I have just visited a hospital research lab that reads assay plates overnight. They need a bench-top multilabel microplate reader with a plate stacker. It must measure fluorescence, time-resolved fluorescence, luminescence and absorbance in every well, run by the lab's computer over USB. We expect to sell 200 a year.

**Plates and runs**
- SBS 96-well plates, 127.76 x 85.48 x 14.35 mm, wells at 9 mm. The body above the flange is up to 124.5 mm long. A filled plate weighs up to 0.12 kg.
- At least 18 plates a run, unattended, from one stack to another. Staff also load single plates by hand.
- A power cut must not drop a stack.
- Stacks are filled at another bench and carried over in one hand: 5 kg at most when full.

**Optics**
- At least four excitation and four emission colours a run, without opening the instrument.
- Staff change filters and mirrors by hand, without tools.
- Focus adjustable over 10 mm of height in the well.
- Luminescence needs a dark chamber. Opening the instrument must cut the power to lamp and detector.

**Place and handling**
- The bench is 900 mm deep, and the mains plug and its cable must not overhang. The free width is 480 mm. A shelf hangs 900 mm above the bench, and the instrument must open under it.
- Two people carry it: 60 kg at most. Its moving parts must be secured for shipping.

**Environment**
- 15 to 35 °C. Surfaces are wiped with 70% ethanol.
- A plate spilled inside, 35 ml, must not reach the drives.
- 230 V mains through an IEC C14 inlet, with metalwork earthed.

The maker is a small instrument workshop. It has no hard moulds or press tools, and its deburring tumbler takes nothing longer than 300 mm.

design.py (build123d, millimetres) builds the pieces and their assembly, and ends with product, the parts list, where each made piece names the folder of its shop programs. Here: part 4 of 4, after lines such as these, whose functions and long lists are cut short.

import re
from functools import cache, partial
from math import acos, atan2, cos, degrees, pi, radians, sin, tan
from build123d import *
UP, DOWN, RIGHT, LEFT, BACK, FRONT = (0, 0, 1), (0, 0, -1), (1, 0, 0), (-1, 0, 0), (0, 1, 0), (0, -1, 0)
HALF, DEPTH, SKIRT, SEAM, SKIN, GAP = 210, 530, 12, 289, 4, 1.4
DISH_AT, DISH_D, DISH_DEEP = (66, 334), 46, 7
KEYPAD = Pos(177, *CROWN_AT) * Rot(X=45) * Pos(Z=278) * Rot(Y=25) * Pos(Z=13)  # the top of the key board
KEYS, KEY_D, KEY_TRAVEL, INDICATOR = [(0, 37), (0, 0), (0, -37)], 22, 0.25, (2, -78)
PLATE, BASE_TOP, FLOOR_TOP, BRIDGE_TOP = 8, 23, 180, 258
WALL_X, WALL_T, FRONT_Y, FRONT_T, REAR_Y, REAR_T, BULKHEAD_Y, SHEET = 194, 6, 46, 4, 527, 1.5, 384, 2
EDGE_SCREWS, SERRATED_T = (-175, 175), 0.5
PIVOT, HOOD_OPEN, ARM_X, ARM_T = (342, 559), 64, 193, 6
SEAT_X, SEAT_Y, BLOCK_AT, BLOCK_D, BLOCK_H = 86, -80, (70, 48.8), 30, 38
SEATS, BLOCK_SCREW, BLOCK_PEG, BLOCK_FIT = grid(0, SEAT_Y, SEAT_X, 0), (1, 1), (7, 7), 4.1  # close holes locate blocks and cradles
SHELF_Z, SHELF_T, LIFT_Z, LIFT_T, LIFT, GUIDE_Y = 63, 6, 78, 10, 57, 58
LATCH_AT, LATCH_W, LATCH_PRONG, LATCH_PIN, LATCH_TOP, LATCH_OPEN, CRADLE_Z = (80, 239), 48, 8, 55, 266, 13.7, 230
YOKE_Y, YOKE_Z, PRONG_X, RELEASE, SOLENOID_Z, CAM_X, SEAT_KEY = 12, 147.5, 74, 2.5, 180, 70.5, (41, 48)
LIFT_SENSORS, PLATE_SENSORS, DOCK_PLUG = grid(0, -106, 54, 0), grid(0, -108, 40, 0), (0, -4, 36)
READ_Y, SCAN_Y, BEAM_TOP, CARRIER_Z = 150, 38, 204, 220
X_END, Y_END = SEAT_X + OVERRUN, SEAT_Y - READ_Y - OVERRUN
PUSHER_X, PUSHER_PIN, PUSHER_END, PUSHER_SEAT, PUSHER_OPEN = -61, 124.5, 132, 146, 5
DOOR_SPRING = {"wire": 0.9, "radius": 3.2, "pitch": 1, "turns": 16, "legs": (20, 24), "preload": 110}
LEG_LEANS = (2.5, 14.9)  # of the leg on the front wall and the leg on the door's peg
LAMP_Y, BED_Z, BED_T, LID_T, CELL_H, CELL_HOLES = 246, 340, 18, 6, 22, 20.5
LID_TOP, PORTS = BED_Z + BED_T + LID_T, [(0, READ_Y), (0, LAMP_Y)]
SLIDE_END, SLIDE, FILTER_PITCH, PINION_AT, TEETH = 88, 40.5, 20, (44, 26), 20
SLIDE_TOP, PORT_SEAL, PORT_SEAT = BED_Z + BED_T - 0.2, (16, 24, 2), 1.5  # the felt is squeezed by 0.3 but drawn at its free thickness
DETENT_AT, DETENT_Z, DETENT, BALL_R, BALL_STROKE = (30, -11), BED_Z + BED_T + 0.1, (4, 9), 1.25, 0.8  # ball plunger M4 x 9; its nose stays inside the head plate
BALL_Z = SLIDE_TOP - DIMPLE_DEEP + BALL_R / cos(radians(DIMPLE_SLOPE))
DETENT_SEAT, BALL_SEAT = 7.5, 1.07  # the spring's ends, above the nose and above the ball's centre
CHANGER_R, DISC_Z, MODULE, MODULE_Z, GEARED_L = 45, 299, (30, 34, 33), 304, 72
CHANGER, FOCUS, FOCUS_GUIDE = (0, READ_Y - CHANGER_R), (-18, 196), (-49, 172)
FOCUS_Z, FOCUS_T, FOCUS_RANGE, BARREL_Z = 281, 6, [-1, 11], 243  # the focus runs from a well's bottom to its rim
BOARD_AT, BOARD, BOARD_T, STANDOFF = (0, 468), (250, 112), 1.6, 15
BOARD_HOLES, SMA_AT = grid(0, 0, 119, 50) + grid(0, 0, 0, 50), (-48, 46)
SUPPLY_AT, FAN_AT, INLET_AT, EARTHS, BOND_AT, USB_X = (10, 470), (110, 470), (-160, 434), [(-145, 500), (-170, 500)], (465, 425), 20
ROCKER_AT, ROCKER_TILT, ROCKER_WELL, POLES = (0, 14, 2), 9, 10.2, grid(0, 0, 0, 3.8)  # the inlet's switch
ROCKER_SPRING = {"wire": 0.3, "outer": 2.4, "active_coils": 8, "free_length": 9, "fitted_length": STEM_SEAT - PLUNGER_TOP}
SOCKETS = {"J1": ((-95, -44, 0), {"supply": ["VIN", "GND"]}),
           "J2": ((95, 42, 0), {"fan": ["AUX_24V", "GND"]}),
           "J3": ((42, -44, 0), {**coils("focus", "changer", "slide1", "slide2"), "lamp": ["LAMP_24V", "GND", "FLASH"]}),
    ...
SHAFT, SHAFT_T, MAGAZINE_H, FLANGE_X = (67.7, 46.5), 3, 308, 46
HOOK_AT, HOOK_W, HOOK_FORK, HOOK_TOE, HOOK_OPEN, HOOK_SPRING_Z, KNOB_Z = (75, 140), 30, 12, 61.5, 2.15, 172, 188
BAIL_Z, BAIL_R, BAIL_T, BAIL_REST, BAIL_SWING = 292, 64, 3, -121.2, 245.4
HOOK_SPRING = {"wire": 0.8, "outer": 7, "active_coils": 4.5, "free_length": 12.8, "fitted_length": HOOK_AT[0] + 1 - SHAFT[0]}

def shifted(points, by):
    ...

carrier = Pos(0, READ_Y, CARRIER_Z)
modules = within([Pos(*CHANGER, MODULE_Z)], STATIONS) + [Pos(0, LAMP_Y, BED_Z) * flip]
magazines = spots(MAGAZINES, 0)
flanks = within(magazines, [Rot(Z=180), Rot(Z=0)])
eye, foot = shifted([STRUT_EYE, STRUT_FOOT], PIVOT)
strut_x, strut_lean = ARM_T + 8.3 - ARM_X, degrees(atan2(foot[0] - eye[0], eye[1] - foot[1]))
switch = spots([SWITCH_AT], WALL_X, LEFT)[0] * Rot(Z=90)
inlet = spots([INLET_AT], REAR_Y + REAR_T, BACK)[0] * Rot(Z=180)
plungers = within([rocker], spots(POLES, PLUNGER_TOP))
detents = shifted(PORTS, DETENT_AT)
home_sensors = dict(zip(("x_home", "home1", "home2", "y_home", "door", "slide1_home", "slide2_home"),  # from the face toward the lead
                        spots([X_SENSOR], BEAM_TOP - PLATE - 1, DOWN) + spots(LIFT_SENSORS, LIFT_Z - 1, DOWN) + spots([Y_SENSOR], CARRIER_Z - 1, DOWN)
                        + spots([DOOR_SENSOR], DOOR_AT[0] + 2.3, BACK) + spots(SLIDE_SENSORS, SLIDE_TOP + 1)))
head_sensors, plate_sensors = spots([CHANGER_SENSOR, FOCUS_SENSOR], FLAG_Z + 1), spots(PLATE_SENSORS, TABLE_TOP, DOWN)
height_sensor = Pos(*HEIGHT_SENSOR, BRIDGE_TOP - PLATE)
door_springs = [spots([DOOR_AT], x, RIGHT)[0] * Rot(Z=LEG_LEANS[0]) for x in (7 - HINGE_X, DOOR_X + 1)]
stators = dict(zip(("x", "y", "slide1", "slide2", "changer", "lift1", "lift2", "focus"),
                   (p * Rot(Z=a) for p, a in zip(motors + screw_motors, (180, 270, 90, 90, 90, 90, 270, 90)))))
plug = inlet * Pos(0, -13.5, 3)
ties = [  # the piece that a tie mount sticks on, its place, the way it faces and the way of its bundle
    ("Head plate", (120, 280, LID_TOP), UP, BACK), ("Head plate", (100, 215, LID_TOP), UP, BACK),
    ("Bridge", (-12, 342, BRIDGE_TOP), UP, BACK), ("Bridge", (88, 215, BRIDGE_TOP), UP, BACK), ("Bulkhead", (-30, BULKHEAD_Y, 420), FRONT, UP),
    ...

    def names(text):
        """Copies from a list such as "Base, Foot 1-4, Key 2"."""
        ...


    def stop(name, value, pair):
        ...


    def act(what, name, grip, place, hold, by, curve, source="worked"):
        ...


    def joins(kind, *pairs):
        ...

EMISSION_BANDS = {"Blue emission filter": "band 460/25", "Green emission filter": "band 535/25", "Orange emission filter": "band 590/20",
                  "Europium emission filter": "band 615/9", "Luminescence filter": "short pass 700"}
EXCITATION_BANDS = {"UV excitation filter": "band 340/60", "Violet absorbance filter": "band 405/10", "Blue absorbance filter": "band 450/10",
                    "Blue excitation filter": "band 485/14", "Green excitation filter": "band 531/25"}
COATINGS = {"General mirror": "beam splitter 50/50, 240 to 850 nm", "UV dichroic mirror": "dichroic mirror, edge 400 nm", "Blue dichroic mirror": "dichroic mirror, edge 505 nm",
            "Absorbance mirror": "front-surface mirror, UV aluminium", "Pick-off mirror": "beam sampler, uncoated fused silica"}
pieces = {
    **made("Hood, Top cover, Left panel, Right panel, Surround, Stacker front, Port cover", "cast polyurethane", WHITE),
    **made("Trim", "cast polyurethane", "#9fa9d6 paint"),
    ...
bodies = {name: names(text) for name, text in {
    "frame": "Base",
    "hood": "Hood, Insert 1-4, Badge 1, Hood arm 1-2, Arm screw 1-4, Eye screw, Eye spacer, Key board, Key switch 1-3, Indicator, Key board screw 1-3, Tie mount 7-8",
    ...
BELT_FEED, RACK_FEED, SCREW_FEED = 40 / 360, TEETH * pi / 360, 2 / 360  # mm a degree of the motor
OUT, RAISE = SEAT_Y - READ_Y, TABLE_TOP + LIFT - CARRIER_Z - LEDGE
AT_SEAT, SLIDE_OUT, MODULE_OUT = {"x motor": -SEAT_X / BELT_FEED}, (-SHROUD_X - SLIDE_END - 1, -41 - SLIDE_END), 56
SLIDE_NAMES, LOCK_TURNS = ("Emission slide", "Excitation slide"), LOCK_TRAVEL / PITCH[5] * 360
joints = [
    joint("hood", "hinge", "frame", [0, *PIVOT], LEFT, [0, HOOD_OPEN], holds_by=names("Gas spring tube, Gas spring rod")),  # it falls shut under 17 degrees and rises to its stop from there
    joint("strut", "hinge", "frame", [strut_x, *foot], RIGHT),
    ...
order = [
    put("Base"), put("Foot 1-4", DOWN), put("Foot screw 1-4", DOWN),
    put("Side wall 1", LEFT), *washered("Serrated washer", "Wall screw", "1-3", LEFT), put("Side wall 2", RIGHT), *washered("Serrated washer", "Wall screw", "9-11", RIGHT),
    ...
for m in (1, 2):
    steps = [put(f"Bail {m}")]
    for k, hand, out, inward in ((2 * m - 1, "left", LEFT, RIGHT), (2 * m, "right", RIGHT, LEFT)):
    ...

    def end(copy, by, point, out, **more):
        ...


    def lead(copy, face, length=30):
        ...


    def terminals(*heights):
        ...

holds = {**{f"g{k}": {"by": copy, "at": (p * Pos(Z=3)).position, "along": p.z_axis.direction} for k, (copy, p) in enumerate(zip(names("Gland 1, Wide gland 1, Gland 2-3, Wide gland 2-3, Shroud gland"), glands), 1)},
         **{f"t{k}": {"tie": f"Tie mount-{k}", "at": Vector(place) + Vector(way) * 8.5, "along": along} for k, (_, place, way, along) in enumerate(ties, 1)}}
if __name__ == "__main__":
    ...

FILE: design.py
    ends = {
        **{ref: {"board": "Controller-1", "ref": ref, "fitted_in_place": True} for ref in SOCKETS},
        **{name: end(copy, "JST PH 4", (p * Pos(0, -26.15 if "Screw" in copy else -22.5, 4.5 - (GEARED_L if name == "changer" else 34))).position,
                     -p.y_axis.direction, row=p.x_axis.direction, keyed="length and label")
           for (name, p), copy in zip(stators.items(), [f"Stepper motor {k}" for k in (1, 2, 3, 4)] + ["Changer motor"] + [f"Screw motor {k}" for k in (1, 2, 3)])},
        **{name: {"board": names(copy)[0], "ref": "J1"} for name, copy in (("absorbance", "Diode board 1"), ("reference", "Diode board 2"), ("keys", "Key board"))},
        **{name: lead(f"Home sensor {k}", p) for k, (name, p) in enumerate(home_sensors.items(), 1)},
        **{name: lead(f"Head sensor {k}", p, 45) for k, name, p in zip((1, 2), ("changer_home", "focus_home"), head_sensors)},
        **{f"plate{k}": lead(f"Plate sensor {k}", p) for k, p in enumerate(plate_sensors, 1)},
        **{f"release{k}": end(f"Solenoid {k}", "lead", (x, y + YOKE_Y - 6.1, 188), FRONT) for k, (x, y) in enumerate(SEATS, 1)},
        "dock": end("Stacker base", "Micro-Fit 2x12", DOCK_PLUG, FRONT, mates="Stacker feed.feed"),
        "feed": end("Stacker base", "Micro-Fit 2x12", DOCK_PLUG, BACK, mates="Stacker.dock", fitted_in_place=True, after="@stacker"),
        "J10": end("Controller", "SMA", (*shifted([SMA_AT], BOARD_AT)[0], BRIDGE_TOP + STANDOFF + 11.5), UP), "anode": lead("Photomultiplier", Pos(-5, READ_Y, LID_TOP + CELL_H), 75),
        "height": lead("Height sensor", height_sensor), "fan": end("Fan", "lead", (FAN_AT[0], 514, FAN_AT[1] - 40), DOWN),
        "lamp": end("Flash lamp", "lead", (16, LAMP_Y, 455), RIGHT), "pmt": lead("Photomultiplier", Pos(5, READ_Y, LID_TOP + CELL_H), 75),
        "interlock": end("Hood switch", "solder", (switch * Pos(-3.6, -7, 3.2)).position, LEFT,
                         pins={str(k): (switch * Pos(x, -5.5, 4.8)).position for k, x in enumerate((-8, 0.8), 1)}),
        "supply": terminals(430, 449), "line": terminals(506, 496.5, 487),
        "inlet": end("Mains inlet", "spade 4.8", (inlet * Pos(Z=-24)).position, FRONT,
                     pins={str(k): (inlet * Pos(*p, -24)).position for k, p in enumerate(((-7, 12), (7, 12), (0, -14)), 1)}),
        **{name: end(f"Stud {k}", "ring M4", (x, REAR_Y - SERRATED_T, z), DOWN, row=FRONT) for name, k, (x, z) in zip(("earth", "star"), (5, 6), EARTHS)},
        "bond": end("Earth screw", "ring M4", (SERRATED_T - WALL_X, *BOND_AT), UP, row=RIGHT),
        "cord": end("Mains inlet", "C13", (plug * Pos(Z=44)).position, BACK, drawn="Mains plug-1"), "wall": {"by": "open", "at": (-330, 640, 4), "out": RIGHT}}  # the cord goes on to a wall plug
    ends["reference"]["after"] = "@shroud"  # its lead is plugged and threaded before the head shuts the shroud

    def harness(name, after, *runs, wires=(), cables=()):
        """Wires sockets to their units, or to the plug that feeds the stacker, along runs of ends, holds, free lengths and points."""
        used, wires, cables = [item for run in runs for item in run if isinstance(item, str)], [*wires], [*cables]
        colour = lambda k, net: "black" if net == "GND" else "red" if k == 1 and "V" in net else ("orange", "green", "blue", "yellow", "white", "violet")[k - 1]
        for start, (_, units) in {**SOCKETS, "dock": SOCKETS["J7"]}.items():
            pins = [(unit, k, net) for unit, row in units.items() for k, net in enumerate(row, 1)]
            for unit in units if start in used else ():
                far = unit if unit in used else "feed"
                cores = [[net, str(n), str(k if far == unit else n), colour(k, net), 4 if unit == "supply" else 1 if unit in stators else 0.2]
                         for n, (owner, k, net) in enumerate(pins, 1) if owner == unit]
                (section, d), screened = CABLES[len(cores)], unit in ("absorbance", "reference")
                if unit in SINGLE_WIRES:
                    wires += [[net, f"{start}.{a}", f"{far}.{b}", f"{SINGLE_WIRES[unit]} {hue}", amps] for net, a, b, hue, amps in cores]
                else:
                    cables.append({"kind": f"{len(cores)}x{section}{' screened' * screened}{' flex' * (unit == 'y_home')} cable", "d": d + 0.5 * screened, "from": start, "to": far, "cores": cores})
        return {"name": name, "after": after if after[0] == "@" else names(after)[0], "ends": {k: ends[k] for k in used if k in ends}, "holds": {k: holds[k] for k in used if k in holds},
                "runs": [{"via": run, "cover": "ties"} if name != "Cord" else run for run in runs], "wires": wires, "cables": cables}

    CABLES = {2: (0.14, 2.8), 3: (0.14, 2.9), 4: (0.14, 3.3), 6: (0.08, 3.4)}  # by the number of cores: their section, and the jacket's diameter
    SINGLE_WIRES = {"supply": "AWG18", "fan": "AWG24", "y": "AWG24 flex"}
    harnesses = [
        harness("Optics", "Bulkhead screw 4", ["J3", 75, "g2", 140, "t1", 70, "t2", 115, (102, 150, 378), "t23", 100, (55, 112, 415), "changer"], ["J8", 80, "g2"], ["t1", 70, "slide2"],
                ["t1", 150, "lamp"], ["t2", 65, "slide1"], ["t2", 105, (50, 204, 392), "focus"], ["t1", 86, "slide2_home"], ["t2", 90, "slide1_home"],
                ["t2", 150, (60, 205, 420), "focus_home"], ["t23", 160, (20, 129, 405), (-20, 128, 410), "changer_home"]),
        harness("Detectors", "Bulkhead screw 4", ["J4", 70, "g1", 105, "t3", 200, (60, 312, 268), (85, 280, 268), "t4", 160, (85, 120, 285), "height"], ["t3", 51, "g7", 31, "reference"],
                ["J10", 170, (-40, 450, 335), "g1"], ["g1", 110, (-30, 355, 365), "t5", 295, (-25, 250, 495), "pmt"], ["t5", 295, (-35, 250, 495), "anode"],
                cables=[{"kind": "RG174 coax", "d": 2.8, "from": "J10", "to": "anode", "amps": 0.05}]),
        harness("Hood", "Strut screw", ["J5", 82, "g3", 140, (140, 358, 370), "t6", 175, (150, 345, 525), "t7", 145, "t8", 150, "keys"], ["t6", 85, "interlock"]),
        harness("Stage", "Front wall screw", ["J6", 130, (-138, 468, 325), "g4", 80, "t9", 225, (-130, 430, 140), "t10", 110, "t19", 95, "absorbance"], ["J9", 135, (-130, 495, 325), "g4"],
                ["t10", 80, "x"], ["t19", 55, "x_home"], ["t9", 175, (-182, 440, 165), "t22", 220, "t16", 75, "door"],
                ["t9", 220, "t20", 225, (60, 470, 32), "t11", 330, (87.5, 280, 90), "t12", 60, (87.5, 445, 158), "y"], ["t12", 125, (55, 435, 150), "y_home"]),
        harness("Stacker feed", "Front wall screw", ["J7", 125, (138, 470, 325), "g5", 150, "t13", 280, (175, 430, 45), "t14", 220, "t21", 85, "g6", 47, "feed"]),
        harness("Stacker", "Table screw", ["dock", 45, "t15", 75, "lift1"], ["t15", 75, "lift2"], ["t15", 95, (-30, -100, 28), "home1"], ["t15", 95, (30, -100, 28), "home2"],
                ["t15", 100, (0, -95, 60), "t24", 170, (0, -160, 140), "t17", 105, (-55, -88, 190), "release1"], ["t17", 105, (55, -88, 190), "release2"],
                ["t17", 85, (-20, -90, 172), "plate1"], ["t17", 85, (20, -90, 172), "plate2"]),
        harness("Supply", "Bulkhead screw 4", ["J1", 170, (-122, 410, 410), "supply"]),
        harness("Fan", "@top cover", ["J2", 190, (120, 465, 360), "fan"]),
        harness("Mains", "@top cover", ["line", 110, "t18", 130, (-130, 465, 470), "inlet"], ["t18", 150, (-145, 495, 460), "earth"], ["t18", 140, (-170, 495, 460), "star"], ["t18", 80, "bond"],
                wires=[["L", "inlet.1", "line.1", "0.75 mm2 brown 600 V", 1], ["N", "inlet.2", "line.2", "0.75 mm2 blue 600 V", 1],
                       *[["PE", *pins, "0.75 mm2 green-yellow"] for pins in (("earth.1", "inlet.3"), ("star.1", "line.3"), ("star.1", "bond.1"))]]),
        harness("Cord", "Mains plug", ["cord", 535, (-215, 630, 380), (-250, 640, 80), "wall"], cables=[{"kind": "3x0.75 mains cord", "d": 6.5, "from": "cord", "to": "wall", "amps": 1}]),
    ]
    _, coil_r, coil_pitch, turns, legs, _ = DOOR_SPRING.values()
    wall_tip, door_tip = Pos(coil_r, -legs[0], 0), Rot(Z=LEG_LEANS[1] - LEG_LEANS[0]) * Pos(coil_r, legs[1], coil_pitch * turns)

    product = {
        "name": "Multilabel microplate reader with plate stacker",
        "yearly": 200,
        "pieces": pieces, "bodies": bodies, "joints": joints, "order": order, "harnesses": harnesses,
        "joins": [
            *joins("overmould", ("Insert 1-4", "Hood"), ("Insert 5-6", "Top cover"), ("Insert 7-10", "Left panel"), ("Insert 11-14", "Right panel"),
                   ("Insert 15-18", "Stacker front"), *[(f"Insert {18 + k}", f"Seat block {k}") for k in range(1, 9)]),
            *joins("glue", ("Badge 1", "Hood"), ("Badge 2", "Stacker front"), ("Port cover", "Right panel"), ("Door seal", "Front wall"), ("Objective lens 1-2", "Barrel"),
                   ("Condenser lens 1", "Lens cell 1"), ("Condenser lens 2", "Lens cell 2"), ("Condenser lens 3", "Chamber floor"),
                   ("Gland 1-2, Wide gland 1", "Bulkhead"), ("Gland 3, Wide gland 2", "Bridge"), ("Wide gland 3", "Front wall"), ("Lower seal", "Bridge"), ("Lower seal, Upper seal, Shroud gland", "Shroud"),
                   (", ".join(EMISSION_BANDS), "Emission slide"), (", ".join(EXCITATION_BANDS), "Excitation slide"), *[(f"Hook pin {k}", f"Hook cover {k}") for k in (1, 2, 3, 4)],
                   ("Objective bush", "Bridge"), ("Port seal 1-2", "Head plate"), ("Aperture", "Mirror block 4"), ("Magnet 5-8", "Changer disc"),
                   *[pair for k in (1, 2, 3, 4) for pair in ((f"Magnet {k}", f"Mirror block {k}"), (f"Bumper {k}", f"Stop pin {k}"))],
                   *[(name, f"Mirror block {k}") for k, name in enumerate(COATINGS, 1)], *[(f"Tie mount {k}", tie[0]) for k, tie in enumerate(ties, 1)]),
            *joins("press", ("Hood stop 1", "Side wall 1"), ("Hood stop 2", "Side wall 2"), ("Stop pin 1-2", "Chamber floor"), ("Stop pin 3-4", "Beam"), ("Stop pin 5-6", "Slide bed"),
                   ("Door pin 1-2, Door peg 1-2", "Door"), ("Pusher pin", "Pusher"), ("Barrel, Focus flag", "Focus arm"), ("Cam pin 1-4, Seat pin 1-2", "Deck"), ("Stud 5-6", "Rear panel"),
                   *[(f"Key {k}", f"Key switch button {k}") for k in (1, 2, 3)],
                   ("Index pin, Module pin 1-4", "Changer disc"), *[(f"Latch pin {k}", f"Cradle {k}") for k in (1, 2, 3, 4)],
                   *[pair for k in (1, 2) for pair in ((f"Lift bush {2 * k - 1}-{2 * k}", f"Lift plate {k}"), (f"Yoke pin {k}", f"Yoke {k}"),
                                                       (f"Stud {2 * k - 1}", f"Magazine left {k}"), (f"Stud {2 * k}", f"Magazine right {k}"))]),  # the studs are self-clinching: their ribbed heads sink flush into the sheet
            *joins("magnet", *[(f"Magnet {k}", f"Magnet {k + 4}") for k in (1, 2, 4)]),
            *joins("solder", ("Key switch 1-3, Indicator", "Key board")),
            *joins("snap", ("Mains inlet", "Rear panel"))],
        "stops": [
            stop("hood", 0, "Hood, Surround"), stop("hood", HOOD_OPEN, "Hood arm 1, Hood stop 1"), stop("door", 0, "Door, Door seal"), stop("door", 90, "Door, Surround"),
            stop("x", -X_END, "X carriage 1, Bumper 1"), stop("x", X_END, "X carriage 1, Bumper 2"),
            stop("y", Y_END, "Y carriage, Bumper 3"), stop("y", SCAN_Y, "Y carriage, Bumper 4"),
            stop("pusher", 0, "Pusher, Microplate"), stop("pusher", PUSHER_OPEN, "Pusher pin, Carrier"),
            stop("transport lock", LOCK_TURNS, "Transport screw, Bridge"),
            stop("focus", FOCUS_RANGE[0], "Focus arm, Objective bush"), stop("focus", FOCUS_RANGE[1], "Focus arm, Focus guide"),
            *[s for k in (1, 2) for s in (
                stop(f"bail {k}", 0, f"Bail {k}, Magazine back {k}"), stop(f"bail {k}", BAIL_SWING, f"Bail {k}, Magazine left {k}"),
                stop(f"slide {k}", SLIDE, f"{SLIDE_NAMES[k - 1]}, Stop pin {4 + k}"),
                stop(f"lift {k}", 0, f"Lift bush {2 * k}, Motor shelf"), stop(f"lift {k}", LIFT, f"Lift bush {2 * k}, Guide pillar {2 * k}"),
                stop(f"release {k}", 0, f"Yoke {k}, Solenoid bracket {k}"), stop(f"release {k}", RELEASE, f"Solenoid plunger {k}, Solenoid {k}"))],
            *[s for k in (1, 2, 3, 4) for s in (
                stop(f"latch {k}", 0, f"Latch {k}, Cradle {k}"), stop(f"latch {k}", LATCH_OPEN, f"Latch {k}, Deck"),
                stop(f"hook {k}", 0, f"Hook {k}, Magazine {'left' if k % 2 else 'right'} {(k + 1) // 2}"),
                stop(f"hook {k}", HOOK_OPEN, f"Hook {k}, Hook cover {k}"))]],
        "loops": [{"between": ["strut tube", "hood"], "at": [strut_x, *eye], "axis": RIGHT}],
        "couples": [
            *[{"follows": f"{a} idler", "drive": f"{a} motor", "between": names(f"Idler {k}, Pulley {k}"), "belt": f"{a.upper()} belt-1"} for k, a in enumerate("xy", 1)],
            *[{"follows": a, "drive": f"{a} motor", "ratio": s * BELT_FEED, "between": names(f"Belt block {k}, Pulley {k}"), "drum": f"Pulley-{k}"}
              for k, a, s in ((1, "x", -1), (2, "y", 1))],
            *[{"follows": f"slide {k}", "drive": f"pinion {k}", "ratio": RACK_FEED, "between": names(f"{SLIDE_NAMES[k - 1]}, Pinion {k}")} for k in (1, 2)],
            *[{"follows": name, "drive": f"screw {k}", "ratio": SCREW_FEED, "between": names(f"Lead nut {k}, Lead screw {k}")} for k, name in enumerate(("lift 1", "lift 2", "focus"), 1)]],
        "followers": [
            {"joint": "door", "between": names("Door, Carrier"), "toward": -1},
            {"joint": "pusher", "between": names("Pusher pin, Front wall"), "toward": -1},
            {"joint": "plate", "between": names("Microplate, Lift rod 5"), "toward": -1},  # either lift raises it, and shut latches then carry it
            {"joint": "interlock", "between": names("Hood switch plunger, Hood arm 2"), "toward": 1},
            *[follower for k in (1, 2) for follower in (
                {"joint": f"blade {k}", "between": names(f"Contact blade {k}, Mains rocker"), "pushed": True},
                {"joint": f"plunger {k}", "between": names(f"Rocker plunger {k}, Contact blade {k}"), "toward": -1},
                {"joint": f"detent {k}", "between": names(f"Detent ball {k}, {SLIDE_NAMES[k - 1]}"), "toward": -1})],
            *[{"joint": f"latch {k}", "between": names(f"Latch {k}, Yoke {(k + 1) // 2}"), "toward": -1} for k in (1, 2, 3, 4)]],
        "springs": [
            {"copy": "Pusher spring-1", "from": ["y", (carrier * Pos(PUSHER_X, PUSHER_SEAT, 5.5)).position], "to": ["pusher", (carrier * Pos(PUSHER_X, PUSHER_END, 5.5)).position]},
            *[{"copy": f"Rocker spring-{k}", "from": ["power", (p * Pos(Z=ROCKER_SPRING["fitted_length"])).position], "to": [f"plunger {k}", p.position]} for k, p in enumerate(plungers, 1)],
            *[{"copy": f"Detent spring-{k}", "from": ["frame", [*p, DETENT_Z + DETENT_SEAT]], "to": [f"detent {k}", [*p, BALL_Z + BALL_SEAT]]} for k, p in enumerate(detents, 1)],
            *[{"copy": f"Door spring-{k}", "from": ["frame", (p * wall_tip).position], "to": ["door", (p * door_tip).position]} for k, p in enumerate(door_springs, 1)],
            *[{"copy": f"Hook spring-{k}", "from": [f"magazine {(k + 1) // 2}", (p * Pos(SHAFT[0], 0, HOOK_SPRING_Z)).position],
               "to": [f"hook {k}", (p * Pos(SHAFT[0] + HOOK_SPRING["fitted_length"], 0, HOOK_SPRING_Z)).position]} for k, p in enumerate(flanks, 1)]],
        "show": [
            {"move": {"hood": HOOD_OPEN}, "seconds": 0.9},
            {"move": {"changer": 90, "pinion 1": FILTER_PITCH / RACK_FEED, "pinion 2": -FILTER_PITCH / RACK_FEED, "screw 3": 5 / SCREW_FEED}, "seconds": 0.8},
            {"move": {"hood": 0}, "seconds": 0.8},
            {"move": {"x motor": -SEAT_X / BELT_FEED}, "light": True, "seconds": 0.6},
            {"move": {"y motor": OUT / BELT_FEED}, "seconds": 1.3},
            {"move": {"release 2": RELEASE}, "seconds": 0.2},
            {"move": {"screw 2": LIFT / SCREW_FEED}, "seconds": 1.4}],
        "carries": [{"on": names("Deck"), "newtons": 120}],  # two magazines of twenty filled plates, and a hand that leans on them
        "beside": names("Loading base"),
        "spec": {
            "size": [None, None, 576], "volts": 230, "watts": 110, "range_c": [15, 35], "wetted": names("Microplate"), "meets": ["water"],  # watts: the controller's 4 A, drawn through the supply
            "mates": [["Carrier-1", "SBS nest"], ["Microplate-1", "SBS plate"], ["Microplate-1", "wells 96"], ["Motor shelf-1", "NEMA 17"]],
            "work": [{"drive": "screw 2", "by": "motor", "out": "lift 2", "travel": LIFT, "newtons": 40, "rated": 260},
                     {"drive": "x motor", "by": "motor", "out": "x", "travel": 2 * X_END, "newtons": 8, "rated": 180}],
            "acts": [
                act("key press", "power", "Mains rocker", inlet * Pos(7, 14, 5.6), "Base", [*names("Rocker spring 1-2"), *[names(f"Rocker plunger {k}, Contact blade {k}") for k in (1, 2)]],
                    [(0, 2.9), (7, 2.3), (11, -0.8), (2 * ROCKER_TILT, -1.5)]),
                act("door", "hood", "Hood", Pos(DISH_DEEP - HALF, *DISH_AT), "Base", names("Gas spring tube"), [(0, 4), (17, 0), (30, -2), (HOOD_OPEN, -4)]),
                act("filter slide out", "slide 1", "Emission slide", Pos(-55, READ_Y, SLIDE_TOP), "Base",
                    [*names("Detent spring"), *[names(f"Emission slide, {other}") for other in ("Detent ball", "Port seal", "Pinion")]],
                    [(-2 * FILTER_PITCH, 6.9), (-40.4, 7.8), (-41, 5.9), (-44, 5.9), (-46, 4.9), (-57, 4.9), (-58.5, 3), (-76, 3), (-100, 0.2), (SLIDE_OUT[0], 0.2)]),
                act("lift the hatch", "hatch", "Hatch", Pos(0, CHANGER[1] - CHANGER_R, BED_Z + BED_T + 14), "Base", [], [(0, 0.4), (MODULE_OUT, 0.4)]),
                act("lift", "module", "Mirror block 3", modules[2] * Pos(15, 10, 22), "Base", names("Magnet 3, Magnet 7"), [(0, 4), (1, 1.8), (5, 0.5), (MODULE_OUT, 0.4)]),
                act("raise the handle", "bail 1", "Bail", magazines[0] * Pos(Z=BAIL_Z) * Rot(X=BAIL_REST) * Pos(Z=BAIL_R), "Magazine left", [], [(0, 0.2), (-BAIL_REST, 0.05)]),
                act("lift", "magazine 1", "Magazine back", magazines[0] * Pos(0, SHAFT[1] + 1, 250), "Base", [], [(0, 11), (40, 11)]),
                act("let the stack out", "hook 2", "Knob 2", flanks[1] * Pos(HOOK_AT[0] + 10.5, 0, KNOB_Z), "Magazine back", names("Hook spring 2"), [(0, 10), (HOOK_OPEN, 12.7)]),
                act("key press", "key 2", "Key 2", KEYPAD * Pos(Z=17.8), "Hood", ["dome of the bought switch"], [(0, 1), (0.15, 3.5), (KEY_TRAVEL, 2)], "rating of the switch"),
                {"act": "plate in nest", "mate": "SBS plate", "hold": "Latch-3", "by": [], "curve": [[0, 0.6], [10, 1]], "source": "worked"}]},  # between the seat blocks, on the latches
    }
